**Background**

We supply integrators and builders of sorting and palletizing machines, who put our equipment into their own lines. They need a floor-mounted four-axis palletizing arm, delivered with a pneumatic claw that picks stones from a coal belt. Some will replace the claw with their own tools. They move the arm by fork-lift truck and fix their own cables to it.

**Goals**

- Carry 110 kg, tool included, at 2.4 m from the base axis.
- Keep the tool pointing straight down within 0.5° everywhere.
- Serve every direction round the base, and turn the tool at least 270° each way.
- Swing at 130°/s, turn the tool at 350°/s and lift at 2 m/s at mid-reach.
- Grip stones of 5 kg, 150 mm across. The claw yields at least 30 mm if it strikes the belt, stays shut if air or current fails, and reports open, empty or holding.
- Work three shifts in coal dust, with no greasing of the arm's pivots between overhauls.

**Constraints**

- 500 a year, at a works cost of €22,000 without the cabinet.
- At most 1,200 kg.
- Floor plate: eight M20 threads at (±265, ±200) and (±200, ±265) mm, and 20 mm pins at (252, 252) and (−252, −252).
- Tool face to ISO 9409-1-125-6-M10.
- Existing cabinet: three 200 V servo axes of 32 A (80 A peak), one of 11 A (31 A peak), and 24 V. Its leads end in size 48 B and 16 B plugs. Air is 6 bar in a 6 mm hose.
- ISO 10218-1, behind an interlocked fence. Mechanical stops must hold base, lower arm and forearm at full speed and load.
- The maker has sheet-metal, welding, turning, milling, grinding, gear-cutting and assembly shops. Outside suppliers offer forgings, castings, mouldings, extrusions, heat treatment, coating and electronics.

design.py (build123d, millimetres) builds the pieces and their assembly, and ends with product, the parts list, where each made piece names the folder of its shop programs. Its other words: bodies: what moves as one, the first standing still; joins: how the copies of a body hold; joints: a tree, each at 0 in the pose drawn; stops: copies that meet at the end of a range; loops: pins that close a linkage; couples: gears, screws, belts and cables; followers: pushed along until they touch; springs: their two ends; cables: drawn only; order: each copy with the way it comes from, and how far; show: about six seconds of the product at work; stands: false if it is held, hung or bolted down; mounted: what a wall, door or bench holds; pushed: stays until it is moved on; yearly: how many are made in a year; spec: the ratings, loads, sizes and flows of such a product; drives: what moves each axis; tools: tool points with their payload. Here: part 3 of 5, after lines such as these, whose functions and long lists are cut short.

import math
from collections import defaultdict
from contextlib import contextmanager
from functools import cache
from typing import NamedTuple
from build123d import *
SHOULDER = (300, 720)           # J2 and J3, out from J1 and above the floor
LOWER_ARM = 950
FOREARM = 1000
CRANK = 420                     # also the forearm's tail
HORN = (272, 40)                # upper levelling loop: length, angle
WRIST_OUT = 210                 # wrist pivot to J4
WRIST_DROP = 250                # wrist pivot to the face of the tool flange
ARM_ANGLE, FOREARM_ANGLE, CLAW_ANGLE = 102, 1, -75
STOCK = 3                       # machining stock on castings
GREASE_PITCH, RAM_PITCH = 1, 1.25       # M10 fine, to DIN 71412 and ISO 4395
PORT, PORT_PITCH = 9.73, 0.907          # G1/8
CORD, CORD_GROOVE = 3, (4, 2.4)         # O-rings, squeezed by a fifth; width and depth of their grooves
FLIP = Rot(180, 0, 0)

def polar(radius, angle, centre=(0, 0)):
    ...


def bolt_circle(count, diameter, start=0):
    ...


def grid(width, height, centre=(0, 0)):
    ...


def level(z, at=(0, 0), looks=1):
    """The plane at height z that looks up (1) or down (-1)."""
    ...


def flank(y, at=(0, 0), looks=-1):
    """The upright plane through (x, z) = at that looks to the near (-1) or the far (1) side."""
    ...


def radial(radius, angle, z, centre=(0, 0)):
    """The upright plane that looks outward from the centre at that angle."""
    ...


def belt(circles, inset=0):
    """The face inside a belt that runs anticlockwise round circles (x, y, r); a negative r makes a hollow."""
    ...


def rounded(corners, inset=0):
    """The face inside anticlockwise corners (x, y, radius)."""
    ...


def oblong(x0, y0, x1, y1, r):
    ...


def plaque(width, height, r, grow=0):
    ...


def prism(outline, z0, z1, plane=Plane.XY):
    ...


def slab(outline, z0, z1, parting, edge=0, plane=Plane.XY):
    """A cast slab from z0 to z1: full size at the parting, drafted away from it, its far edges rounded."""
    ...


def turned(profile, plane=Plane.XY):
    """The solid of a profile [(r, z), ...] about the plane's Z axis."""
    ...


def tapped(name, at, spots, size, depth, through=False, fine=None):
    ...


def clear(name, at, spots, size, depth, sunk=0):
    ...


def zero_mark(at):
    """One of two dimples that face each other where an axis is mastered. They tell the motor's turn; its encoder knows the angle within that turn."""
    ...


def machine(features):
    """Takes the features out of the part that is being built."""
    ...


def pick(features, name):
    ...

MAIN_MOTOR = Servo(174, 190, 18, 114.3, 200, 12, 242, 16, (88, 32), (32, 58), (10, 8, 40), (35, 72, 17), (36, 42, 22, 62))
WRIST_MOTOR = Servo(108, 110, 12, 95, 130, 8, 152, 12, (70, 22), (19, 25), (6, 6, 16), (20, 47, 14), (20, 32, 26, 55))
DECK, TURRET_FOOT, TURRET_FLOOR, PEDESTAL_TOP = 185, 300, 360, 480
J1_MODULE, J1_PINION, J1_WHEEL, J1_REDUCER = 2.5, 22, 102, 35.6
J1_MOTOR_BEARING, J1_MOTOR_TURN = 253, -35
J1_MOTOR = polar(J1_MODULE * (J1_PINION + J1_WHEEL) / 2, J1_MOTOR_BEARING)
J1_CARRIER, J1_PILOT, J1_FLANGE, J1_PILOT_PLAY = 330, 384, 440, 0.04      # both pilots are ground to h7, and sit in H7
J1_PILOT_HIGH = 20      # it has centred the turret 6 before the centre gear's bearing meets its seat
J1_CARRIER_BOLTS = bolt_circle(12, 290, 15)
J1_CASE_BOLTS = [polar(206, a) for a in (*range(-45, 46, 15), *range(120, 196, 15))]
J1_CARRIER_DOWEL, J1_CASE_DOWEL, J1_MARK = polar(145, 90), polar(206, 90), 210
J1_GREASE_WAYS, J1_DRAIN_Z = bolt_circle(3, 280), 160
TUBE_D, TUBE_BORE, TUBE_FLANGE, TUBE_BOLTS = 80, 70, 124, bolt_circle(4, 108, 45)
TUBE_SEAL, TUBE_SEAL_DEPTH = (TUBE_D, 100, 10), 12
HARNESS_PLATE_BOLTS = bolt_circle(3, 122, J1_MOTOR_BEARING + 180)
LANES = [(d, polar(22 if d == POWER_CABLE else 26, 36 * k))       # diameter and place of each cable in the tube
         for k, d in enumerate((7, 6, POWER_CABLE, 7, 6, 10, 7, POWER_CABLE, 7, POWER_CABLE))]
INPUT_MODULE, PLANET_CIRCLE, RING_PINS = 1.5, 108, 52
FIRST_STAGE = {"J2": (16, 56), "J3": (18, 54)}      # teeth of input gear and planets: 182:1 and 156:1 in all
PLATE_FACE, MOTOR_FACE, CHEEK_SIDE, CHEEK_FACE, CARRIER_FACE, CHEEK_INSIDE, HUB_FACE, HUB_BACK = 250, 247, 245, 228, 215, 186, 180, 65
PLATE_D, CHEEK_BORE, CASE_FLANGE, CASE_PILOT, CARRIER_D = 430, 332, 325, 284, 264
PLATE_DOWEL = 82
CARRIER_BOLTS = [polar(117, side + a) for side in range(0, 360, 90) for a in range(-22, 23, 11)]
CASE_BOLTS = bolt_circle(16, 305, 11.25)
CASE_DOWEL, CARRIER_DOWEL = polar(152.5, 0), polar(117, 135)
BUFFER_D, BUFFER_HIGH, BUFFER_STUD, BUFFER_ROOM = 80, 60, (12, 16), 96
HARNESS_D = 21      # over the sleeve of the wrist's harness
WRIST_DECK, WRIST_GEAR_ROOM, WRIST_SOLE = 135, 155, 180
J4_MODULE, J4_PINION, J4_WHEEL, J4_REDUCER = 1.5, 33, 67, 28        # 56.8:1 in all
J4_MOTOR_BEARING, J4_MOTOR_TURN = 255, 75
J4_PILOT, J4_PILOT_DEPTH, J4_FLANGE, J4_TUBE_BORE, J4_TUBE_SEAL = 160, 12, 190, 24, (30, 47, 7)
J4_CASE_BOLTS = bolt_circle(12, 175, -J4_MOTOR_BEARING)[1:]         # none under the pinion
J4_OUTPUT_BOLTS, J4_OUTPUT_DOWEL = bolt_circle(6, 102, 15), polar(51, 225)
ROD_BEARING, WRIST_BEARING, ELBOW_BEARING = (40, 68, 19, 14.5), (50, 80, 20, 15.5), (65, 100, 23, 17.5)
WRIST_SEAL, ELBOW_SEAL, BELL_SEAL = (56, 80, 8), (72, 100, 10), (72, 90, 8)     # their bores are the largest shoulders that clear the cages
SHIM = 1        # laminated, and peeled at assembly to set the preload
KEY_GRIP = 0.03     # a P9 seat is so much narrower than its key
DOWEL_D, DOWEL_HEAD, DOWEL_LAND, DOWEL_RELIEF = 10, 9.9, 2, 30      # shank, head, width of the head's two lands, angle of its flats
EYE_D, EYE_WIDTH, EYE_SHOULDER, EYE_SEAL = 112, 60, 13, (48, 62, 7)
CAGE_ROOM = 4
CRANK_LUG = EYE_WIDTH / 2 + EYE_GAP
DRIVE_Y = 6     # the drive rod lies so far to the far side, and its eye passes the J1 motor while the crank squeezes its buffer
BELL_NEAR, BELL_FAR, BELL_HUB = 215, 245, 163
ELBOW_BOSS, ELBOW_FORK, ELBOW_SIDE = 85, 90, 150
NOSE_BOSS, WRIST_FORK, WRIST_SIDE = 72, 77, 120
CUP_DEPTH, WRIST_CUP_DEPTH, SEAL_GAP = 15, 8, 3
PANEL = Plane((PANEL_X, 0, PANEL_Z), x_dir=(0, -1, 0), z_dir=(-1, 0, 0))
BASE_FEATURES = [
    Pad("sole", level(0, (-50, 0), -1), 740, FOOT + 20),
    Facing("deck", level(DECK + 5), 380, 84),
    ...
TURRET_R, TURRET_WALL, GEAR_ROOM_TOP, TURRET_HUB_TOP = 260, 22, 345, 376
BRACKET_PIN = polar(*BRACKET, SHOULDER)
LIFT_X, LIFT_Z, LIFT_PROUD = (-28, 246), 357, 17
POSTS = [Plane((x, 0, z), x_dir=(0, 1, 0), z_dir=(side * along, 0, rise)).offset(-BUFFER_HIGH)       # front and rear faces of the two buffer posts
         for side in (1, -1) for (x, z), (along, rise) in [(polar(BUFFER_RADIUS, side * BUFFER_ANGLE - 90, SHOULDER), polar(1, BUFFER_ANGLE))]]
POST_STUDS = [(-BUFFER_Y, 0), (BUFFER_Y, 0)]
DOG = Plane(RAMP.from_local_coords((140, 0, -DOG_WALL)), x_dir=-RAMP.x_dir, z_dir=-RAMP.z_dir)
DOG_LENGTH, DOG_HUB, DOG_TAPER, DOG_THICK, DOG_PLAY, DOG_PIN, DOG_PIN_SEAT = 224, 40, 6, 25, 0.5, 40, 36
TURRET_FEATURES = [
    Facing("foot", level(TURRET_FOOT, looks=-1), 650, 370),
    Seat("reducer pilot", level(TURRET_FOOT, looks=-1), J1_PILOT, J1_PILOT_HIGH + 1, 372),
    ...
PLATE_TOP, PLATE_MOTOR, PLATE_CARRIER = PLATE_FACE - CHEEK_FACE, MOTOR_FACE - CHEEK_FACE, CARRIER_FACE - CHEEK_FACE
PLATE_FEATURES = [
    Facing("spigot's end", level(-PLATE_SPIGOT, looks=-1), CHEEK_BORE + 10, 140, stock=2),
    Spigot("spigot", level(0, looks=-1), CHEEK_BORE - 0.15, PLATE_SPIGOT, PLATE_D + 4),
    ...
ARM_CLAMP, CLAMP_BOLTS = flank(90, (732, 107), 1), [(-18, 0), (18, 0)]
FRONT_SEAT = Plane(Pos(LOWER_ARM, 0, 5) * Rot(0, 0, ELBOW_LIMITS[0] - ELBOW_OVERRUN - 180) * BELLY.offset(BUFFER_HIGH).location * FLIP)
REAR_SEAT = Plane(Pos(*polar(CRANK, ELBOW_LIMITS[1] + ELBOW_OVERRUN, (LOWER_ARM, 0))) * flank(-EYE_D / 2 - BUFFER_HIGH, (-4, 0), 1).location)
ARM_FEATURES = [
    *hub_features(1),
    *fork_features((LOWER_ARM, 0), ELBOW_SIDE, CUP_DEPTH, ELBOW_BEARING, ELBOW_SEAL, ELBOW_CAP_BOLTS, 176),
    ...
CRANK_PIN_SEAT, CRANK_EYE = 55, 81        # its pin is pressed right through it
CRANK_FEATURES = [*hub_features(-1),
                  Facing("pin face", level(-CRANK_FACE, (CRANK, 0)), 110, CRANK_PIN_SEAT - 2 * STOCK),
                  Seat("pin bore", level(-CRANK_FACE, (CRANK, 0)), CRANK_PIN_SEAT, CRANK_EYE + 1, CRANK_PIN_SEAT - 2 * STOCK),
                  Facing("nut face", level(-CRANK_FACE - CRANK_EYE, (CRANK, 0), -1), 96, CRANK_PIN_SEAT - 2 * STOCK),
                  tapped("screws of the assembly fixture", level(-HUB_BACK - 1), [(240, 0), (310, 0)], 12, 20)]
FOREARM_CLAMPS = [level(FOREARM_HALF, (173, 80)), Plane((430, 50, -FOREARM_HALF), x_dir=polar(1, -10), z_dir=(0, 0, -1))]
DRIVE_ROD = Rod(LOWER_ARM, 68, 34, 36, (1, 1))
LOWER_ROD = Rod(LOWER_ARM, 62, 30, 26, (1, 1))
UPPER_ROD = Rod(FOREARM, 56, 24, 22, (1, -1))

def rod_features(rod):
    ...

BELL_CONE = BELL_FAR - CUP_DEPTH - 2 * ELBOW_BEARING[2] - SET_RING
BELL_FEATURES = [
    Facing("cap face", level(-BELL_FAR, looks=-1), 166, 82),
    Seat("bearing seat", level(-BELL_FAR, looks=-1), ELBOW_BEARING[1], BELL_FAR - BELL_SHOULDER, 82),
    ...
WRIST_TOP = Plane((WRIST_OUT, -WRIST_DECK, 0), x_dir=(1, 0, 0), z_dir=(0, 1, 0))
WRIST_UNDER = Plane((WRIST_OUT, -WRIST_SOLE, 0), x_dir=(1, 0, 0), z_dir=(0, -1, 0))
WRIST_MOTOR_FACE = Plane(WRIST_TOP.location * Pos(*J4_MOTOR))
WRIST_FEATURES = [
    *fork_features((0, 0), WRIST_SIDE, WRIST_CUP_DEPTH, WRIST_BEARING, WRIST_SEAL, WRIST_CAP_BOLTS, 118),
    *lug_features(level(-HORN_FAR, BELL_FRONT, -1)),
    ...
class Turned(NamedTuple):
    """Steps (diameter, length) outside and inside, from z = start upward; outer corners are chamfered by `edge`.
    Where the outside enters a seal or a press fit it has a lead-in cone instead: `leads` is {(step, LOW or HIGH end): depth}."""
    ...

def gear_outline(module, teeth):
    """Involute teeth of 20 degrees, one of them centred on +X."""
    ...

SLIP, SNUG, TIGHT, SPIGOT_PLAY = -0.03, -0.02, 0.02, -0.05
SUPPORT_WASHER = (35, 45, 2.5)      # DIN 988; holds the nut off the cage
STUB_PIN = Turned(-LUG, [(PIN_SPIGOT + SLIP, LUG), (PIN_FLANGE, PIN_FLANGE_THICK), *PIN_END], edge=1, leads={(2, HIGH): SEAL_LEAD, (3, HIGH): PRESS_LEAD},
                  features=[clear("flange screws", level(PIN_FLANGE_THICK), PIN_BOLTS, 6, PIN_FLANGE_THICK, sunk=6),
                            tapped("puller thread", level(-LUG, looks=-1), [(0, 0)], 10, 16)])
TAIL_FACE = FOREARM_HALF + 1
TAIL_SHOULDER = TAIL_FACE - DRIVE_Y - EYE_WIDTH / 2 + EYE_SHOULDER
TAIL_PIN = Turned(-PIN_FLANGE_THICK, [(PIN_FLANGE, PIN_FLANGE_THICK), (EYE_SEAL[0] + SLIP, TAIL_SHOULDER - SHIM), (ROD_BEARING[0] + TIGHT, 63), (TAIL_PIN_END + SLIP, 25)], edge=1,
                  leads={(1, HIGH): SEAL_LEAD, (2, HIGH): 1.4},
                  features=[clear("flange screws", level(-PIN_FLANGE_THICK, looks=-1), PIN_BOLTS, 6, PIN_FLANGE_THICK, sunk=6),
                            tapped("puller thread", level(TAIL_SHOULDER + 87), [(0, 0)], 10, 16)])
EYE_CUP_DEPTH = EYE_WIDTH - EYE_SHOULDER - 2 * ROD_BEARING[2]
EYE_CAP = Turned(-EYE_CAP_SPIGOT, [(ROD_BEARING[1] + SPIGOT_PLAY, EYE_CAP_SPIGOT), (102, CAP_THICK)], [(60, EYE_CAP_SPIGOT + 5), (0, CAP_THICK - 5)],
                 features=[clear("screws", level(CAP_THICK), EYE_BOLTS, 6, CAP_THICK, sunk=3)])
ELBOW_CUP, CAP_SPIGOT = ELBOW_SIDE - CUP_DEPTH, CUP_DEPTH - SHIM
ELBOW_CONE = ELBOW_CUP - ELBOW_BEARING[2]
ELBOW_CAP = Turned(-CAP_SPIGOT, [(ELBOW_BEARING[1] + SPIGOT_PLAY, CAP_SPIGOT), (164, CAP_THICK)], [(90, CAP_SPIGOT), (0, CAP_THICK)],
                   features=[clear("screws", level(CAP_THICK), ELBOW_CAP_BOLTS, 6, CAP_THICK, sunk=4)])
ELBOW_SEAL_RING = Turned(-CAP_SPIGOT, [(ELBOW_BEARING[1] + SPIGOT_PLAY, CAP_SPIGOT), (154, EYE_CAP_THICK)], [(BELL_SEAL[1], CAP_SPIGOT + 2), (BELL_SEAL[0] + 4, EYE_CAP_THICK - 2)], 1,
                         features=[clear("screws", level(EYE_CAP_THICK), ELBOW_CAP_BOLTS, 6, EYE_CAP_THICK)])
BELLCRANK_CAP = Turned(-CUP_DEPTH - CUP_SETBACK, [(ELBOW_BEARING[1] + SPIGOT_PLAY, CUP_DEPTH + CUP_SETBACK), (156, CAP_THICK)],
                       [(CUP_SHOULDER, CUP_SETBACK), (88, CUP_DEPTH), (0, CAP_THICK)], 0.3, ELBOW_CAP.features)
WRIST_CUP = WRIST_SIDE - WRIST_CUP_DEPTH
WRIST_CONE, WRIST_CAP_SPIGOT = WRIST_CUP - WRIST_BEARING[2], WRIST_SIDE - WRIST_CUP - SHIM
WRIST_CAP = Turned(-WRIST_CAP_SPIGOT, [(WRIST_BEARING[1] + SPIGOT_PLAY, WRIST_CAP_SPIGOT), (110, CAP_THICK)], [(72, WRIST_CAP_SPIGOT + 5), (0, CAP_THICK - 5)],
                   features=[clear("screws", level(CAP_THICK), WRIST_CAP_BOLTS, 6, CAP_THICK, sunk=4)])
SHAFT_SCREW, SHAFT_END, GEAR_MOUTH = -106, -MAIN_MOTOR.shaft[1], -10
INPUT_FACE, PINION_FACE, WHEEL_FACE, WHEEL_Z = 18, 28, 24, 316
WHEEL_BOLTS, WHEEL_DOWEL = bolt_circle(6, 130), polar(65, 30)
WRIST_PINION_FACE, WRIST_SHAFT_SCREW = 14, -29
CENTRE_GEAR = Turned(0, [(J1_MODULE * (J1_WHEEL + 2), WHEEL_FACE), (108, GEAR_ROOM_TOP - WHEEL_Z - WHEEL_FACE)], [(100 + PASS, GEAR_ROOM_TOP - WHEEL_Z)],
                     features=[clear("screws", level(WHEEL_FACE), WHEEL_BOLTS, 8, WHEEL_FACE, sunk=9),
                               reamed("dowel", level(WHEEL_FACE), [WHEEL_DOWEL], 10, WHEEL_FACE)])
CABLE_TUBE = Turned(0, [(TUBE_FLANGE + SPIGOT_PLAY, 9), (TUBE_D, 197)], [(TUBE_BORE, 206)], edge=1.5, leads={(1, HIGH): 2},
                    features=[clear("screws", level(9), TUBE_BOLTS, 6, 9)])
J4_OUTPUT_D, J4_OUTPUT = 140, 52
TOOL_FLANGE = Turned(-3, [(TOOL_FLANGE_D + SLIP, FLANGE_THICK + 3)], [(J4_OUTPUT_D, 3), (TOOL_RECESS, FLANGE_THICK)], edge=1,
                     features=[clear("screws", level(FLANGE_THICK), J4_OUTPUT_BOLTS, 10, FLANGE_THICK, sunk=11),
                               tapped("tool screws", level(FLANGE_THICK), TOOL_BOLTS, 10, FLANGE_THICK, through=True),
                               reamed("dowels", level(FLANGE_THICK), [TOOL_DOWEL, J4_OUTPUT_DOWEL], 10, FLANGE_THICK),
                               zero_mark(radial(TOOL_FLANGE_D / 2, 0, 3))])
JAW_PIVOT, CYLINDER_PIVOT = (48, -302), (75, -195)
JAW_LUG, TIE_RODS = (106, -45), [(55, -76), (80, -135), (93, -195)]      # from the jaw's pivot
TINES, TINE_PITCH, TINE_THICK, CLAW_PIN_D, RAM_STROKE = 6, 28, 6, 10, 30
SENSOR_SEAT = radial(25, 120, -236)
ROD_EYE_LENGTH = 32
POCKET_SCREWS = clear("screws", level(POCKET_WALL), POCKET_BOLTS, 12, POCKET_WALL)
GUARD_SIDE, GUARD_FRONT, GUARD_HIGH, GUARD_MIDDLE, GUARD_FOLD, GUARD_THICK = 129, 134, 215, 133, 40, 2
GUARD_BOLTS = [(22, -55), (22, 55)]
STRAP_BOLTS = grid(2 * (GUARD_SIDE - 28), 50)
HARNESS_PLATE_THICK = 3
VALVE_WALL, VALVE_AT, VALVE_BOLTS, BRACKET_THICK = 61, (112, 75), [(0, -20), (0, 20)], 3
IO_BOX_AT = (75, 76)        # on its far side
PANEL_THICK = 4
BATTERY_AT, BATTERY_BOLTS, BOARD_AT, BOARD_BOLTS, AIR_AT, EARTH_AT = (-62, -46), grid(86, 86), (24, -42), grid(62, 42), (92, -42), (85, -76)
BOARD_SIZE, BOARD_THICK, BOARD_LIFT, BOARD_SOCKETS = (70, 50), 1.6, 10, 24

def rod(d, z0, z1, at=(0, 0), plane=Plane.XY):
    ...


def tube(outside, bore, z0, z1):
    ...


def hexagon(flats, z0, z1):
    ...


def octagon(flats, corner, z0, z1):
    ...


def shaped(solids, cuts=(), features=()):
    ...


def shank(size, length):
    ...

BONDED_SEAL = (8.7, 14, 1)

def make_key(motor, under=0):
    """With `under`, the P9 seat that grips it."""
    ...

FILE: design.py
def o_ring_groove(pilot, z):
    width, depth = CORD_GROOVE
    return tube(pilot + 2, pilot - 2 * depth, z - width / 2, z + width / 2)


# ---------------------------------------------------------------- servo motors
WRIST_MOTOR_SEAL, PLUG_PITCH = (20, 35, 7), 1.5


def motor_levels(motor):
    """Front of the stator's room, rear bearing wall, brake room; and the room's diameter."""
    rear = motor.length * 0.7
    return motor.flange_thick + 8, rear, rear + motor.bearing[2] + 3, motor.flats - 34


def power_socket(motor):
    return flank(-motor.flats / 2 - 6, (0, motor.length - 35))


def encoder_socket(motor):
    return flank(-motor.encoder[0] / 2, (0, motor.length + motor.cap + motor.encoder[1] / 2))


def frame_threads(motor):
    sides = [Plane((side * motor.flats / 2, 0, GUARD_MIDDLE), x_dir=(0, -1, 0), z_dir=(side, 0, 0)) for side in (1, -1) if motor is MAIN_MOTOR]
    return [tapped("power socket", power_socket(motor), [(0, 0)], motor.plug[0], 10, through=True, fine=PLUG_PITCH), *[tapped("lifting holes", at, GUARD_BOLTS, 8, 14, through=True) for at in sides]]


def cover_threads(motor):
    return [tapped("encoder socket", encoder_socket(motor), [(0, 0)], 12, 8, through=True)]


def make_motor_frame(motor):
    front, rear, brake, room = motor_levels(motor)
    bore, outside, width = motor.bearing
    corner, socket, side = 0.27 * motor.flats, power_socket(motor), motor.plug[1] + 12
    seams = [octagon(motor.flats + 2, corner, z, z + 1) - octagon(motor.flats - 2, corner - 0.6, z, z + 1) for z in (round(0.26 * motor.length), motor.length - 66)]
    return shaped([prism(motor.outline(), 0, motor.flange_thick), rod(motor.spigot - 0.03, -5, 0), octagon(motor.flats, corner, 0, motor.length),
                   prism(plaque(side, side, 4), -8, 0, socket), *[rod(5.5, 0, 2, at, socket) for at in grid(side - 9, side - 9)]],
                  [rod(room, front, rear), rod(room, brake, motor.length), rod(outside, front - width, rear + width), rod(bore + 2, -5, brake), *seams,
                   *[rod(WRIST_MOTOR_SEAL[1], -5, 3)] * (motor is WRIST_MOTOR)],
                  [clear("screws", level(motor.flange_thick), motor.bolts(), motor.bolt, motor.flange_thick), *frame_threads(motor)])


def make_motor_stator(motor):
    front, rear, _, room = motor_levels(motor)
    return shaped([tube(room, 0.6 * room + 1.5, front + 18, rear - 18), tube(0.93 * room, 0.66 * room, front + 3, rear - 3)])


def shaft_thread(motor):
    return tapped("shaft screw", level(-motor.shaft[1], looks=-1), [(0, 0)], 8 if motor is MAIN_MOTOR else 6, 19)


def make_motor_rotor(motor):
    front, rear, _, room = motor_levels(motor)
    return shaped([rod(motor.shaft[0], -motor.shaft[1], 0), rod(motor.bearing[0] - 0.04, -3, motor.length - 4), rod(motor.bearing[0] + 8, front + 0.05, rear - 0.05),
                   rod(0.6 * room, front + 18, rear - 18), rod(10, 0, motor.length + motor.cap + 10)], [make_key(motor, KEY_GRIP)], [shaft_thread(motor)])


def make_motor_bearing(motor):
    bore, outside, width = motor.bearing
    return tube(outside, bore, 0, width)


def make_motor_brake(motor):
    _, _, brake, room = motor_levels(motor)
    return shaped([tube(room - 6, motor.bearing[0] + 1, brake, motor.length - 4)], [tube(room, room - 24, motor.length - 14, motor.length - 9)])


def make_motor_cover(motor):
    top, (across, high) = motor.length + motor.cap, motor.encoder
    spots = bolt_circle(4, 0.95 * motor.flats, 67.5)
    with BuildPart() as part:
        add([octagon(motor.flats, 0.27 * motor.flats, motor.length, top), octagon(across, 0.25 * across, top, top + high)])
        chamfer(part.edges().group_by(Axis.Z)[-1], 2)
        add(prism(oblong(-0.2 * motor.flats, -motor.flats / 2 - 8, 0.2 * motor.flats, 12 - motor.flats / 2, 3), motor.length, top))
        if motor is MAIN_MOTOR:                                                              # guard in front of the encoder's plug
            add(slab(Pos(0, 2 - motor.flats / 2) * plaque(62, 16, 3), top, top + high, top, 1.5))
        for at in bolt_circle(4, 1.17 * across, 45):                                         # lugs and screws of the encoder's cap
            add([rod(0.16 * across, top, top + 0.4 * high, at), Pos(*at) * tube(7, 3, top, top + 0.4 * high + 3)])
        add([rod(across - 24, top - 4, top + high - 4), rod(14, motor.length, top), *[rod(10, top - 5, top, at) for at in spots]], mode=Mode.SUBTRACT)
        add([Pos(*at) * tube(7, 3, top - 5, top - 1) for at in spots])
        machine(cover_threads(motor))
    return part.part


def make_motor_encoder(motor):
    top = motor.length + motor.cap
    return tube(motor.encoder[0] - 26, 10.5, top - 4, top + motor.encoder[1] - 8)


def make_angle_plug(size, d, rise, tail):
    """A keyed round plug with a coupling thread; its cable leaves along +X."""
    outlet = Plane((0, 0, rise), z_dir=(1, 0, 0))
    return shaped([Turned(-7, [(size, 7), (d + 3, 6), (d, rise + 0.42 * d - 6)], edge=0.4).build(), rod(0.7 * d, 0, tail, plane=outlet), rod(0.8 * d, tail - 12, tail - 2, plane=outlet)])


ENCODER_PLUG, SENSOR_PLUG, SIGNAL_PLUG_LENGTH = (12, 16, 16, 26), (8, 10, 13, 22), 28


def make_signal_plug():
    """A straight, keyed M8 plug."""
    return Turned(-7, [(8, 7), (10, SIGNAL_PLUG_LENGTH - 8), (8, 8)], edge=0.4).build()


def make_port_box(box):
    return shaped([prism(plaque(box.length, box.width, 4), 0, box.thick)], [], [box.sockets(), box.screws()])


# ---------------------------------------------------------------- reducers
def make_swivel_carrier():
    return shaped([tube(J1_CARRIER - J1_PILOT_PLAY, 104, DECK, 302), tube(360, 104, 225, 255)],
                  [rod(TUBE_FLANGE, DECK, DECK + 8), rod(10, DECK, DECK + 17, J1_CARRIER_DOWEL), *[rod(20, DECK, 302, at) for at in J1_GREASE_WAYS]],
                  [clear("screws", level(302), J1_CARRIER_BOLTS, 16, 302 - DECK, sunk=23)])


J1_CASE_THREADS = tapped("case screws", level(TURRET_FOOT), J1_CASE_BOLTS, 16, 38, through=True)
J1_INPUT_THREADS = tapped("gear screws", level(WHEEL_Z), WHEEL_BOLTS, 8, 13, through=True)


def make_swivel_case():
    return shaped([rod(396, 196, TURRET_FOOT), rod(J1_FLANGE, TURRET_FOOT - 38, TURRET_FOOT), Turned(TURRET_FOOT - 2, [(J1_PILOT - J1_PILOT_PLAY, J1_PILOT_HIGH + 2)]).build()],
                  [rod(J1_PILOT - 10, TURRET_FOOT + 10, TURRET_FOOT + J1_PILOT_HIGH), rod(J1_CARRIER + 0.04, 190, 306), rod(152, 300, 320), *[rod(28, 300, 320, at) for at in J1_CARRIER_BOLTS],
                   rod(360.08, 224.96, 255.04), o_ring_groove(J1_PILOT, TURRET_FOOT + 5), rod(10, TURRET_FOOT - 15, TURRET_FOOT, J1_CASE_DOWEL)], [J1_CASE_THREADS])


def make_swivel_input():
    return shaped([rod(103.94, 200, WHEEL_Z), rod(150, 302.05, WHEEL_Z), rod(100 + TIGHT, WHEEL_Z, GEAR_ROOM_TOP + 12)],
                  [rod(TUBE_D + 4, 190, 370), rod(10, WHEEL_Z - 10, WHEEL_Z, WHEEL_DOWEL)], [J1_INPUT_THREADS])


# On the shoulder reducers z = 0 is the hub's face.
CARRIER_TOP, CASE_THICK, PLANET_Z = CARRIER_FACE - HUB_FACE, 18, MOTOR_FACE - HUB_FACE + SHAFT_SCREW + 1.5
PLANETS = bolt_circle(3, PLANET_CIRCLE)
CARRIER_THREADS = tapped("carrier screws", level(CARRIER_TOP), CARRIER_BOLTS, 12, 25)
MAIN_BEARING, MAIN_BEARING_LEVELS = (236, 260, 16), (-88, -20)
CRANK_BEARING, CRANK_BEARING_LEVELS = (24, 47, 16), (-90, -56)


def make_reducer_bearing(sizes):
    bore, outside, width = sizes
    return tube(outside - 0.04, bore + 0.04, 0.02, width - 0.02)

def make_shoulder_carrier():
    bore, outside, width = CRANK_BEARING
    pockets = [rod(d, z0, z1, at) for at in PLANETS for d, z0, z1 in [(bore + 2, -92, 0), (34, -74, -56), *[(outside, z, z + width) for z in CRANK_BEARING_LEVELS]]]
    return shaped([rod(CARRIER_D - 0.04, 0, CARRIER_TOP), rod(MAIN_BEARING[0], -92, 0), rod(244, -4, 0), rod(244, -92, -88)],
                  [rod(200, PLANET_Z - 0.5, CARRIER_TOP), rod(36, -92, 0), rod(10, CARRIER_TOP - 15, CARRIER_TOP, CARRIER_DOWEL), *pockets], [CARRIER_THREADS])


def make_shoulder_case():
    _, outside, width = MAIN_BEARING
    return shaped([rod(CASE_FLANGE, 0, CASE_THICK), rod(CASE_PILOT - 0.04, -20, 0), rod(270, -96, 0)],
                  [rod(CARRIER_D + 2, -1, CASE_THICK), rod(250, -93, 0), rod(70, -96, 0), rod(10, 0, CASE_THICK, CASE_DOWEL),
                   *[rod(outside, z, z + width) for z in MAIN_BEARING_LEVELS], o_ring_groove(CASE_PILOT, -10)],
                  [clear("screws", level(CASE_THICK), CASE_BOLTS, 12, CASE_THICK)])


def make_crankshaft(joint):
    return shaped([prism(gear_outline(INPUT_MODULE, FIRST_STAGE[joint][1]), PLANET_Z, PLANET_Z + INPUT_FACE - 2), rod(CRANK_BEARING[0], -92, PLANET_Z),
                   rod(30, -74, -65, (1.5, 0)), rod(30, -65, -56, (-1.5, 0))])


# On the wrist reducer z = 0 is the housing's sole, and +Z points down.
J4_OUTPUT_THREADS = tapped("flange screws", level(J4_OUTPUT), J4_OUTPUT_BOLTS, 10, 20)
J4_OUTLET = tapped("grease outlet", radial(79, 60, 38), [(0, 0)], 10, 10, through=True, fine=GREASE_PITCH)
J4_TUBE_TOP, J4_WHEEL_Z, J4_WHEEL_FACE = WRIST_DECK - WRIST_SOLE - 8, WRIST_GEAR_ROOM - WRIST_SOLE + 1, 11


def make_wrist_case():
    return shaped([octagon(J4_FLANGE, 50, 0, CASE_THICK), rod(J4_PILOT - 0.04, -10, 0), rod(158, 0, J4_OUTPUT - 4)],
                  [rod(J4_OUTPUT_D + 0.04, -10, J4_OUTPUT), rod(148.08, 9.96, 30.04), o_ring_groove(J4_PILOT, -5), tube(160, 156, 30, 31.5)],
                  [clear("screws", level(CASE_THICK), J4_CASE_BOLTS, 8, CASE_THICK), J4_OUTLET, zero_mark(radial(79, 0, J4_OUTPUT - 9))])


def make_wrist_carrier():
    """With the tube that keeps the hoses out of the grease, and a bell mouth under it."""
    r = J4_TUBE_BORE / 2
    mouth = turned([(0, J4_TUBE_TOP), (r + 2, J4_TUBE_TOP), (r, J4_TUBE_TOP + 3), (r, 6), (r + 4, 16), (39, 38), (39, J4_OUTPUT), (0, J4_OUTPUT)])
    return shaped([rod(J4_OUTPUT_D - 0.04, -8, J4_OUTPUT), rod(148, 10, 30), rod(J4_TUBE_SEAL[0], J4_TUBE_TOP, 0)],
                  [mouth, tube(48.06, J4_TUBE_SEAL[0], -8, 8), tube(150, 128, 34, 42), *[rod(8, -8, 38, at) for at in bolt_circle(3, 126, 45)],
                   rod(10, J4_OUTPUT - 15, J4_OUTPUT, J4_OUTPUT_DOWEL)], [J4_OUTPUT_THREADS])


def make_wrist_input():
    """The reducer's centre gear."""
    return shaped([prism(gear_outline(J4_MODULE, J4_WHEEL), J4_WHEEL_Z, J4_WHEEL_Z + J4_WHEEL_FACE), rod(48, J4_WHEEL_Z, 7.95)], [rod(J4_TUBE_SEAL[0] + 4, J4_WHEEL_Z, 8)])


# ---------------------------------------------------------------- fittings
def make_buffer():
    return turned([*shank(*BUFFER_STUD), (BUFFER_D / 2, 0), (BUFFER_D / 2, 4), (BUFFER_D / 2 - 4, BUFFER_HIGH), (0, BUFFER_HIGH)])


def make_grease_nipple():
    return shaped([turned([*shank(10, 7), (2.4, 5), (2.4, 8), (3.25, 9.5), (2, 12), (0, 12)]), hexagon(11, 0, 4)])


def make_screw_plug():
    return shaped([turned([*shank(10, 8), (0, 0)])], [hexagon(5, -4, 0)])


def make_multipole_socket(socket):
    return shaped([prism(plaque(*socket.flange, 4), 0, 4), prism(plaque(*socket.opening, 5, 3), 0, 29), prism(plaque(*socket.opening, 2, -1), -20, 0)],
                  [prism(plaque(*socket.opening, 3, -1), 14, 29)], [clear("screws", level(4), grid(*socket.bolts), socket.screw, 4)])


CELLS, CELL_D, CELL_LENGTH = grid(35, 35), 34, 61


def make_battery_box():
    return shaped([prism(oblong(-48, -48, 48, 48, 5), 0, 3), prism(oblong(-37.5, -37.5, 37.5, 37.5, 6), -CELL_LENGTH, 0)],
                  [rod(CELL_D + 0.4, 3 - CELL_LENGTH, 3, at) for at in CELLS], [clear("screws", level(3), BATTERY_BOLTS, 4, 3)])


def make_battery_lid():
    return shaped([prism(oblong(-48, -48, 48, 48, 5), 0, 3), octagon(80, 10, 3, 7)], [], [clear("screws", level(3), BATTERY_BOLTS, 4, 3)])


def make_cell():
    return Turned(0, [(CELL_D, CELL_LENGTH - 1.5), (9, 1.5)], edge=0.4).build()


# Hexagon pillars: thread, across flats, length, stud, depth of the hole
HARNESS_LIFT = 15
PILLARS = {"Board pillar": (3, 5.5, BOARD_LIFT, PANEL_THICK, 7), "Harness pillar": (6, 10, HARNESS_LIFT, 8, 10), "Forearm pillar": (6, 10, 70, 8, 10),
           "Guard pillar": (8, 13, GUARD_SIDE - GUARD_THICK - MAIN_MOTOR.flats // 2, 12, 18)}


def make_pillar(name):
    size, flats, length, stud_length, hole = PILLARS[name]
    return shaped([hexagon(flats, 0, length), rod(size, -stud_length, 0)], [rod(size, length - hole, length)])


def make_air_inlet():
    return shaped([hexagon(17, 0, 8), rod(14, -20, 14)], [rod(6, -20, 14)])


LUG_THICK, LUG_MOUTH = 1.2, (20, 0, 4.2)


def make_earth_lug():
    """DIN 46234, M6 for 16 mm2; its cable leaves along +X."""
    barrel = Plane(LUG_MOUTH, z_dir=(1, 0, 0))
    return shaped([prism(belt([(0, 0, 5.5), (13, 0, 3)]), 0, LUG_THICK), rod(8.2, -10, 0, plane=barrel)], [rod(6.5, 0, LUG_THICK), rod(5.4, -10, 0, plane=barrel)])


CLIP_BORES, CLIP_FOOT = {"Harness clip": HARNESS_D, "Power clip": 46}, 3


def clip_eye(name):
    return Pos(0, CLIP_BORES[name] / 2 + 11.5, CLIP_BORES[name] / 2 + CLIP_FOOT)


def make_clip(name):
    """DIN 3016, with a rubber liner; its screw is the Z axis."""
    bore, eye = CLIP_BORES[name], Plane(clip_eye(name).position, z_dir=(1, 0, 0))
    return shaped([prism(oblong(-7.4, -7.5, 7.4, eye.origin.Y + 2, 3), 0, CLIP_FOOT), rod(bore + 5, -7.5, 7.5, plane=eye)],
                  [rod(6.4, 0, CLIP_FOOT), rod(bore + 0.2, -8, 8, plane=eye)])


def make_harness_grommet():
    top = HARNESS_PLATE_THICK
    return shaped([rod(TUBE_BORE + 0.8, 0, top), rod(TUBE_BORE + 8, -3, 0), rod(TUBE_BORE + 8, top, top + 3)], [rod(d, -3, top + 3, at) for d, at in LANES])


# ---------------------------------------------------------------- pneumatics; a cylinder's rear pin is the Z axis and its rod points along -Y
CYLINDER = Plane.XZ
RAM = Vector(JAW_PIVOT) + Vector(JAW_LUG) - Vector(CYLINDER_PIVOT)
RAM_END = RAM.length - ROD_EYE_LENGTH + 14
CYLINDER_PORTS = tapped("ports", Plane((19, 0, 0), x_dir=(0, -1, 0), z_dir=(1, 0, 0)), [(31, 0), (100, 0)], PORT, 7, through=True, fine=PORT_PITCH)


def make_cylinder():
    with BuildPart() as part:
        add([prism(rounded([(-10, -24, 1), (10, -24, 1), (10, 10, 9), (-10, 10, 9)]), -8, 8),
             CYLINDER * Turned(22, [(36, 18), (34, 51), (36, 18), (22, 8)]).build(), *[at * rod(15, -4, 0) for at in CYLINDER_PORTS.places()]])
        add([rod(CLAW_PIN_D, -8, 8), rod(32, 44, 56 + RAM_STROKE, plane=CYLINDER), rod(12.06, 50, 120, plane=CYLINDER)], mode=Mode.SUBTRACT)
        add([rod(3, 30, 46, (12, 0), CYLINDER), rod(3, 84, 101, (12, 0), CYLINDER)], mode=Mode.SUBTRACT)
        machine([CYLINDER_PORTS])
    return part.part


def make_piston():
    return shaped([rod(31.94, 44, 56, plane=CYLINDER), rod(12, 50, RAM_END - 22, plane=CYLINDER), rod(10, 50, RAM_END, plane=CYLINDER)])


REED_BANDS, REED_END = ((49, 20), (75, 55)), (21, 0, -7)       # along the barrel, and turned toward the sensor box


def make_reed_switch():
    """One at each end of the stroke: open, shut on nothing, or, with neither closed, holding a stone."""
    return shaped([rod(36, 0, 8), Solid.make_box(7, 8, 22, Plane((16, -4, -7)))], [rod(34, -7, 15)])


ELBOW_MOUTH, FORK_LENGTH, FORK_MOUTHS = (19, 0, 12), 36, [(6, 0), (-6, 0)]


def make_air_elbow():
    reach, _, rise = ELBOW_MOUTH
    outlet = Plane((0, 0, rise), z_dir=(1, 0, 0))
    return shaped([rod(PORT, -5, 0), hexagon(13, 0, 4), rod(12, 4, rise + 7), rod(11, 0, reach, plane=outlet)],
                  [rod(5, -5, rise + 3), rod(4, 0, reach, plane=outlet), rod(6, 7, reach, plane=outlet)])


def make_non_return_elbow():
    """The button on its top vents the claw by hand."""
    _, _, rise = ELBOW_MOUTH
    return shaped([make_air_elbow(), rod(8, rise + 6, rise + 12)])


def make_hose_fork():
    """A push-in Y connector that hangs from its inlet."""
    return shaped([rod(11, -16, 0), prism(belt([(*at, 6) for at in FORK_MOUTHS]), -22, -14), *[rod(11, -FORK_LENGTH, -20, at) for at in FORK_MOUTHS]],
                  [rod(6, -17, 0), prism(belt([(*at, 2) for at in FORK_MOUTHS]), -20, -16), *[rod(6, -FORK_LENGTH, -19, at) for at in FORK_MOUTHS]])


def make_silencer():
    """Its needle throttles the exhaust and so sets the speed of the rams; a nut locks it"""
    return shaped([rod(PORT, -5, 0), hexagon(13, 0, 4), rod(11, 4, 13), hexagon(7, 13, 15.5), rod(4, 15.5, 23)])


VALVE_PORTS = tapped("ports", Plane((17, 0, 11), x_dir=(0, -1, 0), z_dir=(1, 0, 0)), [(-30, 0), (2, 0), (32, 0)], PORT, 7, through=True, fine=PORT_PITCH)
VALVE_EXHAUSTS = VALVE_PORTS._replace(at=Plane((-17, 0, 11), x_dir=(0, 1, 0), z_dir=(-1, 0, 0)), spots=[(-32, 0), (-2, 0)])
VALVE_SOCKET = tapped("coil socket", Plane((23, 60, 11), x_dir=(0, 0, -1), z_dir=(1, 0, 0)), [(0, 0)], 8, 9, fine=1)


def make_valve():
    return shaped([prism(oblong(-17, -42, 17, 42, 2), 0, 22), prism(oblong(-14, 40, 14, 78, 3), 1, 21), rod(13, -12, 0, plane=VALVE_SOCKET.at)], [],
                  [clear("screws", level(22), VALVE_BOLTS, 4, 22), VALVE_PORTS, VALVE_EXHAUSTS, VALVE_SOCKET])


def make_e_clip():
    return shaped([tube(16, 8, 0, 1)], [Solid.make_box(10, 6.6, 1, Plane((0, -3.3, 0)))])


TIE_ROD = 170


def make_tie_rod():
    return Turned(-TIE_ROD, [(8, TIE_ROD)], edge=0.6).build()


# ================================================================ assembly
# Each copy is put once, in the order of assembly, with its body, its way in and its joins.
# Screws, pillars and buffers go in with thread locker, and the bearing caps with flange sealant
# Lip seals (0.3 over their bore) are pressed, but drawn at their nominal size
PLACES, BODIES, JOINS, ORDER, STANDARD = defaultdict(list), defaultdict(list), [], [[]], {}
UP, NEAR, FAR = (0, 0, 1), (0, -1, 0), (0, 1, 0)


def link(at, angle=0, y=0):
    """Where a link lies whose first pivot is at (x, z)."""
    return Pos(at[0], y, at[1]) * Rot(90, 0, 0) * Rot(0, 0, angle)


def point(place, *local):
    return [round(v, 4) for v in (place * Pos(*local)).position]


def axis(place, *local):
    return [round(v, 6) for v in (place * Pos(*(local or UP))).position - place.position]


def up(z):
    return Pos(0, 0, z)


def turn(angle):
    return Rot(0, 0, angle)


def copy(piece, body, place):
    PLACES[piece].append(place)
    name = f"{piece}-{len(PLACES[piece])}"
    BODIES[body].append(name)
    return name


def step(names, way=None, travel=0, **words):
    ORDER[-1].append({"put": list(names), **({"from": list(way), "travel": travel} if way else {}), **words})
    return names


def put(piece, body, *places, way=None, travel=80, pressed_in=None):
    """Copies that go in together, from their own +Z unless `way` says otherwise."""
    names = step([copy(piece, body, place) for place in places], ORDER[-1] and (way or axis(places[0])), travel)
    JOINS.extend([name, pressed_in, "press"] for name in names if pressed_in)
    return names[0]


@contextmanager
def aside(group, way, travel):
    """What is put in this block is built on the bench, and then goes in as one."""
    ORDER.append([])
    yield
    steps = ORDER.pop()
    ORDER[-1].append({"group": group, "steps": steps})
    step([f"@{group}"], way, travel)


def screws(size, length, body, places, button=False, travel=0):
    piece = f"{'Button screw' if button else 'Screw'} M{size}x{length}"
    STANDARD[piece] = {"bought": f"{'ISO7380' if button else 'ISO4762'} M{size}x{length}", "finish": "blackened steel"}
    return put(piece, body, *places, travel=travel or length + 5)


def spots(place, pattern, z=0):
    return [place * Pos(x, y, z) for x, y in pattern]


def seats(place, holes):
    """Where the heads of screws bear in these holes of a placed piece."""
    return [place * at for at in holes.places(-holes.counterbore[1] if holes.counterbore else 0)]


def lip_seal(sizes, body, place, housing, gear_case=False):
    """Stands on `place` and comes from its +Z. It opens toward its grease: that way, or inward on the gear cases.
    Their seals are of FKM, for the heat and the 14 m/s at the motors."""
    piece, rubber = "Lip seal {}x{}x{}".format(*sizes), "FKM" if gear_case else "NBR"
    STANDARD[piece] = {"bought": "radial shaft seal DIN 3760 {} x {} x {}, {}".format(*sizes, rubber), "finish": "black rubber", "material": f"rubber {rubber}", "grams": sizes[1] // 3}
    put(piece, body, place * up(sizes[2]) * FLIP if gear_case else place, way=axis(place), pressed_in=housing)


def dowel(body, pilot, spot, pressed_in, length=30, looks=1):
    """Stands at that spot of the joint face round `pilot`. A keyed punch presses it in with its lands square to the radius."""
    outward = Plane((*spot, 0), x_dir=(*spot, 0), z_dir=(0, 0, looks))
    put(f"Dowel {DOWEL_D}x{length}", body, pilot * outward.location, travel=40, pressed_in=pressed_in)


def o_ring(bore):
    piece = f"O-ring {bore}x{CORD}"
    STANDARD[piece] = {"bought": f"ORING {bore}x{CORD}", "material": "rubber NBR"}
    return piece


def pilot_seal(pilot, body, place):
    step([copy(o_ring(pilot - 5), body, place)], in_place="opened")


def face_seal(groove, body, place):
    put(o_ring(groove.bore), body, place * groove.at.location * up(-CORD_GROOVE[1] / 2), travel=130)


def roller_bearing(kind, width, place, shaft_body, housing_body, turned_over=False):
    """A bearing that stands on `place` and comes from its +Z; gives the name of its cone. The cup slides in its seat, and the cap holds it."""
    at = place * up(width) * FLIP if turned_over else place
    cone, _ = step([copy(f"{kind} bearing cone", shaft_body, at), copy(f"{kind} bearing cup", housing_body, at)], axis(place), 90)
    return cone


def harness_clip(body, place, features, name="harness clip", piece="Harness clip", pillar=None):
    foot = place * pick(features, name).at.location
    if pillar:
        put(pillar, body, foot, travel=30)
        foot = foot * up(PILLARS[pillar][2])
    put(piece, body, foot, travel=160 if body == "base" else 30)
    screws(6, 12, body, [foot * up(CLIP_FOOT)])
    CLIPS[body, name] = foot * clip_eye(piece)


def grease_inlet(body, place, features):
    put("Grease nipple", body, *seats(place, pick(features, "grease inlet")), travel=20)


def grease_outlet(body, place, features):
    """Lies on the other side of its reducer from the inlet, so that new grease drives the old right through."""
    put("Screw plug", body, *seats(place, pick(features, "grease outlet")), travel=20)


def servo(joint, motor, body, place, gear, shaft_angle, plug_angles):
    """A motor with its keyed gear, its screws and its two plugs; gives the plugs' places."""
    kind, rotor = "Main motor" if motor is MAIN_MOTOR else "Wrist motor", f"{joint} rotor"
    front, rear, _, _ = motor_levels(motor)
    shaft = place * turn(shaft_angle)
    with aside(f"{joint} motor", axis(place), 200):
        step([*[copy(f"{kind} {part}", body, place) for part in ("frame", "stator", "brake", "cover", "encoder")], copy(f"{kind} rotor", rotor, shaft),
              *[copy(f"{kind} bearing", body, place * up(z)) for z in (front - motor.bearing[2], rear)],
              *([copy("Wrist motor seal", body, place * up(3) * FLIP)] if motor is WRIST_MOTOR else [])])
        put(f"{kind} key", rotor, shaft, way=axis(shaft, 1, 0, 0), travel=15, pressed_in=BODIES[rotor][0])
        put(gear, rotor, shaft, way=axis(shaft, 0, 0, -1))
        if motor is MAIN_MOTOR:
            put("Bonded seal M8", rotor, shaft * up(SHAFT_SCREW) * FLIP)        # or grease would pass the lip seal along the screw
            screws(8, 65, rotor, [shaft * up(SHAFT_SCREW - BONDED_SEAL[2]) * FLIP])
        else:
            screws(6, 16, rotor, [shaft * up(WRIST_SHAFT_SCREW) * FLIP], button=True)
    screws(motor.bolt, 35 if motor is MAIN_MOTOR else 25, body, spots(place, motor.bolts(), motor.flange_thick), travel=motor.length + 60)
    plugs = [place * socket(motor).location * turn(angle) for socket, angle in zip((power_socket, encoder_socket), plug_angles)]
    put("Power plug" if motor is MAIN_MOTOR else "Wrist power plug", body, plugs[0], travel=20)
    step([copy("Encoder plug", body, plugs[1])], path=[axis(plugs[1], 0, 0, 8), axis(place, 0, 0, 40)])
    return plugs


def stub_pin(body, lug):
    pin = put("Stub pin", body, lug)
    screws(6, 20, body, seats(lug, STUB_PIN.features[0]))
    return pin


def eyes(place, sizes):
    return [place * f.at.location for f in rod_features(sizes) if f.name == "cap face"]


def rod_end(eye, rod_copy, rod_body, pin_body, pin=None):
    """Seal, two bearings face to face, shim and cap of a rod's eye; on a pin also the locknut.
    The tail's eye gets its pin later; until then the seal and the close bore of the cap centre its sleeve."""
    floor, width = EYE_SHOULDER - EYE_WIDTH, ROD_BEARING[2]
    lip_seal(EYE_SEAL, rod_body, eye * up(floor - CAGE_ROOM - EYE_SEAL[2]), rod_copy)
    cones = [roller_bearing("Rod", width, eye * up(floor + k * width), pin_body, rod_body, turned_over=not k) for k in (0, 1)]
    top = eye * up(-EYE_CUP_DEPTH)
    put("Eye shim", rod_body, top)
    if pin:
        JOINS.extend([cone, pin, "press"] for cone in cones)
        put("Support washer", pin_body, top)
        put("Locknut KM7", pin_body, top * up(SUPPORT_WASHER[2]))
        put("Eye cap", rod_body, eye)
    else:
        with aside("tail eye cap", axis(eye), 30):
            lip_seal(EYE_SEAL, rod_body, eye * up(2) * FLIP, put("Tail eye cap", rod_body, eye))
        put("Tail sleeve", pin_body, top)
    screws(6, 16, rod_body, seats(eye, EYE_CAP.features[0]), button=True)
    return cones


ELBOW = polar(LOWER_ARM, ARM_ANGLE, SHOULDER)
WRIST = polar(FOREARM, FOREARM_ANGLE, ELBOW)
CRANK_PIN, TAIL = (polar(-CRANK, FOREARM_ANGLE, at) for at in (SHOULDER, ELBOW))
HOME = Location()
AT_ARM, AT_CRANK, AT_FOREARM, AT_BELL, AT_WRIST = link(SHOULDER, ARM_ANGLE), link(SHOULDER, FOREARM_ANGLE + 180), link(ELBOW, FOREARM_ANGLE), link(ELBOW), link(WRIST)
AT_CLAW = Pos(WRIST[0] + WRIST_OUT, 0, WRIST[1] - WRIST_DROP) * turn(CLAW_ANGLE)
AT_J1_MOTOR = Pos(*J1_MOTOR, PEDESTAL_TOP) * turn(J1_MOTOR_TURN)
AT_VALVE_BRACKET = AT_WRIST * WRIST_TOP.location * up(STOCK)
AT_VALVE = AT_VALVE_BRACKET * flank(VALVE_WALL, VALVE_AT).location
AT_IO_BOX = AT_VALVE_BRACKET * flank(VALVE_WALL + BRACKET_THICK, IO_BOX_AT, 1).location * turn(-90)
AT_SENSOR_BOX = AT_CLAW * SENSOR_SEAT.location
CLAMPS = [("lower arm", AT_ARM * ARM_CLAMP.location * turn(180)), *[("forearm", AT_FOREARM * at.location) for at in FOREARM_CLAMPS]]
AT_BOARD = PANEL.location * Pos(*BOARD_AT, -BOARD_LIFT) * FLIP
PLUGS, CLIPS = {}, {}


def build_swivel():
    put("Base", "base", HOME)
    for name in ("tube seal", "carrier seal"):
        face_seal(pick(BASE_FEATURES, name), "base", HOME)
    put("Cable tube", "base", up(DECK - 10), travel=130)
    screws(6, 20, "base", seats(up(DECK - 10), CABLE_TUBE.features[0]))
    dowel("base", up(DECK), J1_CARRIER_DOWEL, "Base-1")
    grease_outlet("base", HOME, BASE_FEATURES)
    wheel = turn(J1_MOTOR_BEARING)
    step([copy("Swivel reducer carrier", "base", HOME), copy("Swivel reducer case", "turret", HOME), copy("Swivel reducer input", "centre gear", wheel)], UP, 220)
    screws(16, 120, "base", spots(HOME, J1_CARRIER_BOLTS, DECK + 94))
    pilot_seal(J1_PILOT, "turret", up(TURRET_FOOT + 5))
    dowel("turret", up(TURRET_FOOT), J1_CASE_DOWEL, "Swivel reducer case-1")
    dowel("centre gear", wheel * up(WHEEL_Z), WHEEL_DOWEL, "Swivel reducer input-1", 20)
    put("Centre gear", "centre gear", wheel * up(WHEEL_Z))
    screws(8, 25, "centre gear", seats(wheel * up(WHEEL_Z), CENTRE_GEAR.features[0]))
    inner, _ = step([copy("Gear bearing inner", "centre gear", up(GEAR_ROOM_TOP)), copy("Gear bearing outer", "turret", up(GEAR_ROOM_TOP))], UP, 60)
    JOINS.append([inner, "Swivel reducer input-1", "press"])
    put("Turret", "turret", HOME, travel=120)
    screws(16, 80, "turret", seats(HOME, pick(TURRET_FEATURES, "case screws")))
    lip_seal(TUBE_SEAL, "turret", up(TURRET_HUB_TOP - TUBE_SEAL_DEPTH), "Turret-1", gear_case=True)
    plate = up(TURRET_HUB_TOP + HARNESS_LIFT)
    put("Harness pillar", "turret", *pick(TURRET_FEATURES, "harness pillars").places(), travel=150)
    put("Harness plate", "turret", plate, way=(0, 1, 0))
    screws(6, 10, "turret", spots(plate, HARNESS_PLATE_BOLTS, HARNESS_PLATE_THICK))
    JOINS.append([*step([copy("Harness grommet", "turret", plate)], in_place="opened"), "Harness plate-1", "press"])
    lip_seal((65, 85, 10), "turret", AT_J1_MOTOR * up(-24), "Turret-1", gear_case=True)
    PLUGS["J1"] = servo("J1", MAIN_MOTOR, "turret", AT_J1_MOTOR, "Swivel pinion", J1_MOTOR_BEARING + 180 + 180 / J1_PINION - J1_MOTOR_TURN, (-90, 180))
    grease_inlet("turret", HOME, TURRET_FEATURES)
    harness_clip("turret", HOME, TURRET_FEATURES)
    for post in POSTS:
        for piece, place in zip(("Firm buffer", "Stop buffer"), spots(post.location, POST_STUDS)):       # for the lower arm, and for the crank
            put(piece, "turret", place, travel=25)
    put("Stop dog", "stop dog", DOG.location * up(DOG_PLAY))
    put("Stop pin", "turret", DOG.location, pressed_in="Turret-1")


def build_shoulder():
    """Until their reducers are screwed on, a fixture carries the crank by the two threads in its web, and the lower arm by those of its stop pad."""
    with aside("crank and drive rod", UP, 500):
        put("Crank", "crank", AT_CRANK)
        grease_inlet("crank", AT_CRANK, CRANK_FEATURES)
        lug = AT_CRANK * pick(CRANK_FEATURES, "pin face").at.location
        pin = put("Crank pin", "crank", lug, travel=110, pressed_in="Crank-1")
        put("Locknut KM10", "crank", lug * FLIP * up(CRANK_EYE))
        at_rod = link(CRANK_PIN, ARM_ANGLE, DRIVE_Y)
        drive_rod = put("Drive rod", "drive rod", at_rod)
        lower, upper = eyes(at_rod, DRIVE_ROD)
        rod_end(lower, drive_rod, "drive rod", "crank", pin)
        rod_end(upper, drive_rod, "drive rod", "forearm")
    with aside("lower arm with its fittings", UP, 500):
        put("Lower arm", "lower arm", AT_ARM)
        grease_inlet("lower arm", AT_ARM, ARM_FEATURES)
        for name in ("harness clip", "window clip"):
            harness_clip("lower arm", AT_ARM, ARM_FEATURES, name)
        for seat in (FRONT_SEAT, REAR_SEAT):
            put("Stop buffer", "lower arm", AT_ARM * seat.location)
    for joint, body, side, angle in (("J2", "lower arm", -1, ARM_ANGLE), ("J3", "crank", 1, FOREARM_ANGLE + 180)):
        hub, plate = (flank(side * y, SHOULDER, side).location for y in (HUB_FACE, CHEEK_FACE))
        case, (sun, planet) = hub * turn(-side * angle), FIRST_STAGE[joint]
        dowel(body, case, CASE_DOWEL, BODIES[body][0])
        with aside(f"{joint} reducer", axis(hub), 200):
            step([copy("Shoulder reducer case", body, case), copy("Shoulder reducer carrier", "turret", hub),
                  *[copy("Reducer main bearing", "turret", hub * up(z)) for z in MAIN_BEARING_LEVELS],
                  *[copy("Reducer crank bearing", "turret", at) for z in CRANK_BEARING_LEVELS for at in spots(hub, PLANETS, z)],
                  *[copy(f"{joint} reducer crankshaft", f"{joint} crankshaft {k + 1}", hub * Pos(*at) * turn(120 * k * (1 + sun / planet) + 180 + 180 / planet))
                    for k, at in enumerate(PLANETS)]])
            pilot_seal(CASE_PILOT, body, hub * up(-10))
        screws(12, 40, body, spots(case, CASE_BOLTS, CASE_THICK))
        dowel("turret", plate, polar(195, PLATE_DOWEL), "Turret-1")
        with aside(f"{joint} plate", axis(plate), 80):
            cover = put("Shoulder plate", "turret", plate)
            dowel("turret", plate * up(PLATE_CARRIER), CARRIER_DOWEL, cover, looks=-1)      # pressed with the plate on the anvil; it slides into the carrier
            face_seal(pick(PLATE_FEATURES, "carrier seal"), "turret", plate)
            grease_outlet("turret", plate, PLATE_FEATURES)
        screws(12, 35, "turret", seats(plate, pick(PLATE_FEATURES, "plate screws")))
        screws(12, 55, "turret", seats(plate, pick(PLATE_FEATURES, "carrier screws")))
        lip_seal((50, 72, 8), "turret", plate * up(PLATE_MOTOR - 22), cover, gear_case=True)
        upright = 90 + 90 * side
        PLUGS[joint] = servo(joint, MAIN_MOTOR, "turret", plate * up(PLATE_MOTOR) * turn(upright), f"{joint} input gear", -upright, [180 - upright] * 2)


def fork_seals(kind, middle, boss, cone_at, seal, fork_body, fork):
    """Each ear's seal stops on its shoulder. Its spacer is pushed in from inside the fork, lead-in first and the way that the lip lies."""
    for ear in (middle, middle * FLIP):
        lip_seal(seal, fork_body, ear * up(cone_at - SEAL_GAP - seal[2]), fork)
        put(f"{kind} spacer", "forearm", ear * up(boss), way=axis(ear, 0, 0, -1), travel=40)


def fork_pivot(kind, bearing, middle, cone_at, fork_body):
    """The shaft slides in with the near bearing on it; the far bearing and the shims follow."""
    near, far = middle, middle * FLIP
    with aside(f"{kind.lower()} shaft with its bearing", NEAR, 400):
        cone = roller_bearing(kind, bearing[2], near * up(cone_at), "forearm", fork_body)
        put(f"{kind} shaft", "forearm", far, way=NEAR, travel=400, pressed_in=cone)
    roller_bearing(kind, bearing[2], far * up(cone_at), "forearm", fork_body)
    for ear in (near, far):
        put(f"{kind} shim", fork_body, ear * up(cone_at + bearing[2]))


def cap(piece, sizes, body, place):
    put(piece, body, place, travel=30)
    screws(6, 16, body, seats(place, sizes.features[0]))

def build_arms():
    tail_cones = [name for name in BODIES["forearm"] if name.startswith("Rod bearing cone")]
    fork_seals("Elbow", AT_FOREARM, ELBOW_BOSS, ELBOW_CONE, ELBOW_SEAL, "lower arm", "Lower arm-1")
    put("Forearm", "forearm", AT_FOREARM, way=UP, travel=250)
    fork_pivot("Elbow", ELBOW_BEARING, AT_FOREARM, ELBOW_CONE, "lower arm")
    elbow = AT_ARM * Pos(LOWER_ARM, 0)
    cap("Elbow cap", ELBOW_CAP, "lower arm", elbow * up(ELBOW_SIDE))
    far_ear = elbow * FLIP * up(ELBOW_SIDE)
    with aside("elbow seal ring", FAR, 120):
        lip_seal(BELL_SEAL, "lower arm", far_ear * up(2) * FLIP, put("Elbow seal ring", "lower arm", far_ear))
    screws(6, 16, "lower arm", seats(far_ear, ELBOW_SEAL_RING.features[0]), button=True)
    put("Bellcrank spacer", "forearm", AT_FOREARM * FLIP * up(ELBOW_CUP), travel=120)

    # A C-frame press puts the tail pin in, with its ring anvil on the near ear: the force passes the two inner rings and the sleeve, and no roller.
    tail = AT_FOREARM * Pos(-CRANK, 0, -TAIL_FACE)
    with aside("tail pin with its shim", FAR, 140):
        pin = put("Tail pin", "forearm", tail)
        put("Tail shim", "forearm", tail * up(TAIL_SHOULDER - SHIM), travel=90)
    JOINS.extend([cone, pin, "press"] for cone in tail_cones)
    screws(6, 20, "forearm", seats(tail, TAIL_PIN.features[0]))


def build_wrist():
    with aside("wrist housing with its seals", (1, 0, 0), 200):
        housing = put("Wrist housing", "wrist", AT_WRIST)
        fork_seals("Wrist", AT_WRIST, NOSE_BOSS, WRIST_CONE, WRIST_SEAL, "wrist", housing)
    fork_pivot("Wrist", WRIST_BEARING, AT_WRIST, WRIST_CONE, "wrist")
    put("Locknut KM9", "forearm", AT_WRIST * FLIP * up(WRIST_CUP))
    for ear in (AT_WRIST, AT_WRIST * FLIP):
        cap("Wrist cap", WRIST_CAP, "wrist", ear * up(WRIST_SIDE))

    sole, deck = AT_WRIST * WRIST_UNDER.location, AT_WRIST * WRIST_MOTOR_FACE.location
    output = sole * turn(-CLAW_ANGLE)
    seat = pick(WRIST_FEATURES, "tube seal")
    lip_seal(J4_TUBE_SEAL, "wrist", AT_WRIST * seat.at.location * up(-seat.depth), housing)
    with aside("J4 reducer", axis(sole), 80):
        step([copy("Wrist reducer case", "wrist", sole), copy("Wrist reducer carrier", "flange", output),
              copy("Wrist reducer input", "wrist gear", sole * turn(-J4_MOTOR_BEARING))])
        pilot_seal(J4_PILOT, "wrist", sole * up(-5))
        grease_outlet("wrist", sole, [J4_OUTLET])
    screws(8, 35, "wrist", spots(sole, J4_CASE_BOLTS, CASE_THICK))
    face_seal(pick(WRIST_FEATURES, "motor seal"), "wrist", AT_WRIST)
    PLUGS["J4"] = servo("J4", WRIST_MOTOR, "wrist", deck * turn(J4_MOTOR_TURN), "Wrist pinion", J4_MOTOR_BEARING + 180 + 180 / J4_PINION - J4_MOTOR_TURN, (-90, 0))
    grease_inlet("wrist", AT_WRIST, WRIST_FEATURES)
    flange = output * up(J4_OUTPUT)
    dowel("flange", flange, J4_OUTPUT_DOWEL, "Wrist reducer carrier-1")
    put("Tool flange", "flange", flange)
    screws(10, 25, "flange", seats(flange, TOOL_FLANGE.features[0]))


def build_levelling():
    horn_pin = stub_pin("wrist", AT_WRIST * pick(WRIST_FEATURES, "pin face").at.location)
    bracket_pin = stub_pin("turret", pick(TURRET_FEATURES, "pin face").at.location)
    at_rod = link(polar(*HORN, ELBOW), FOREARM_ANGLE, BELL_NEAR - CRANK_LUG)
    at_bell, at_horn = eyes(at_rod, UPPER_ROD)
    with aside("bellcrank and upper rod", FAR, 120):
        bell = put("Bellcrank", "bellcrank", AT_BELL)
        rear_pin, front_pin = (stub_pin("bellcrank", AT_BELL * f.at.location) for f in BELL_FEATURES if f.name == "pin face")
        upper = put("Upper levelling rod", "upper rod", at_rod)
        rod_end(at_bell, upper, "upper rod", "bellcrank", front_pin)
    rod_end(at_horn, upper, "upper rod", "wrist", horn_pin)

    hub, width = AT_BELL * FLIP, ELBOW_BEARING[2]
    lip_seal(BELL_SEAL, "bellcrank", hub * up(BELL_CONE - SEAL_GAP - BELL_SEAL[2]), bell)
    pair = hub * up(BELL_CONE), hub * up(BELL_FAR - CUP_DEPTH) * FLIP
    step([name for ring, body in (("cone", "forearm"), ("cup", "bellcrank"))
          for name in (*[copy(f"Bellcrank bearing {ring}", body, at) for at in pair], copy(f"Bellcrank bearing {ring} ring", body, pair[0] * up(width)))], FAR, 90)
    put("Locknut KM12", "forearm", hub * up(BELL_FAR - CUP_DEPTH))
    cap("Bellcrank cap", BELLCRANK_CAP, "bellcrank", hub * up(BELL_FAR))

    at_rod = link(BRACKET_PIN, ARM_ANGLE, BELL_FAR + CRANK_LUG) * FLIP
    lower = put("Lower levelling rod", "lower rod", at_rod)
    for eye, body, pin in zip(eyes(at_rod, LOWER_ROD), ("turret", "bellcrank"), (bracket_pin, rear_pin)):
        rod_end(eye, lower, "lower rod", body, pin)


def build_guards():
    front = AT_J1_MOTOR * flank(-GUARD_FRONT, (0, GUARD_MIDDLE)).location
    guards = [AT_J1_MOTOR * Plane((side * GUARD_SIDE, 0, GUARD_MIDDLE), x_dir=(0, -1, 0), z_dir=(-side, 0, 0)).location for side in (1, -1)]
    for holes in frame_threads(MAIN_MOTOR)[1:]:
        put("Guard pillar", "turret", *seats(AT_J1_MOTOR, holes), travel=16)
    with aside("motor guards", axis(front), 200):
        put("Guard strap", "turret", front)
        put("Motor guard", "turret", *guards, way=axis(front, 0, 0, -1))
        screws(5, 12, "turret", spots(front, STRAP_BOLTS, GUARD_THICK), button=True)
        put("Nut M5", "turret", *spots(front * FLIP, STRAP_BOLTS, GUARD_THICK), travel=15)
    for guard in guards:
        screws(8, 16, "turret", spots(guard * FLIP, GUARD_BOLTS), button=True)
    for side in (-1, 1):
        pocket = flank(side * (CHEEK_SIDE + LIFT_PROUD), (sum(LIFT_X) / 2, LIFT_Z), side).location
        put("Fork pocket", "turret", pocket, travel=200)
        screws(12, 20, "turret", seats(pocket, POCKET_SCREWS), travel=180)
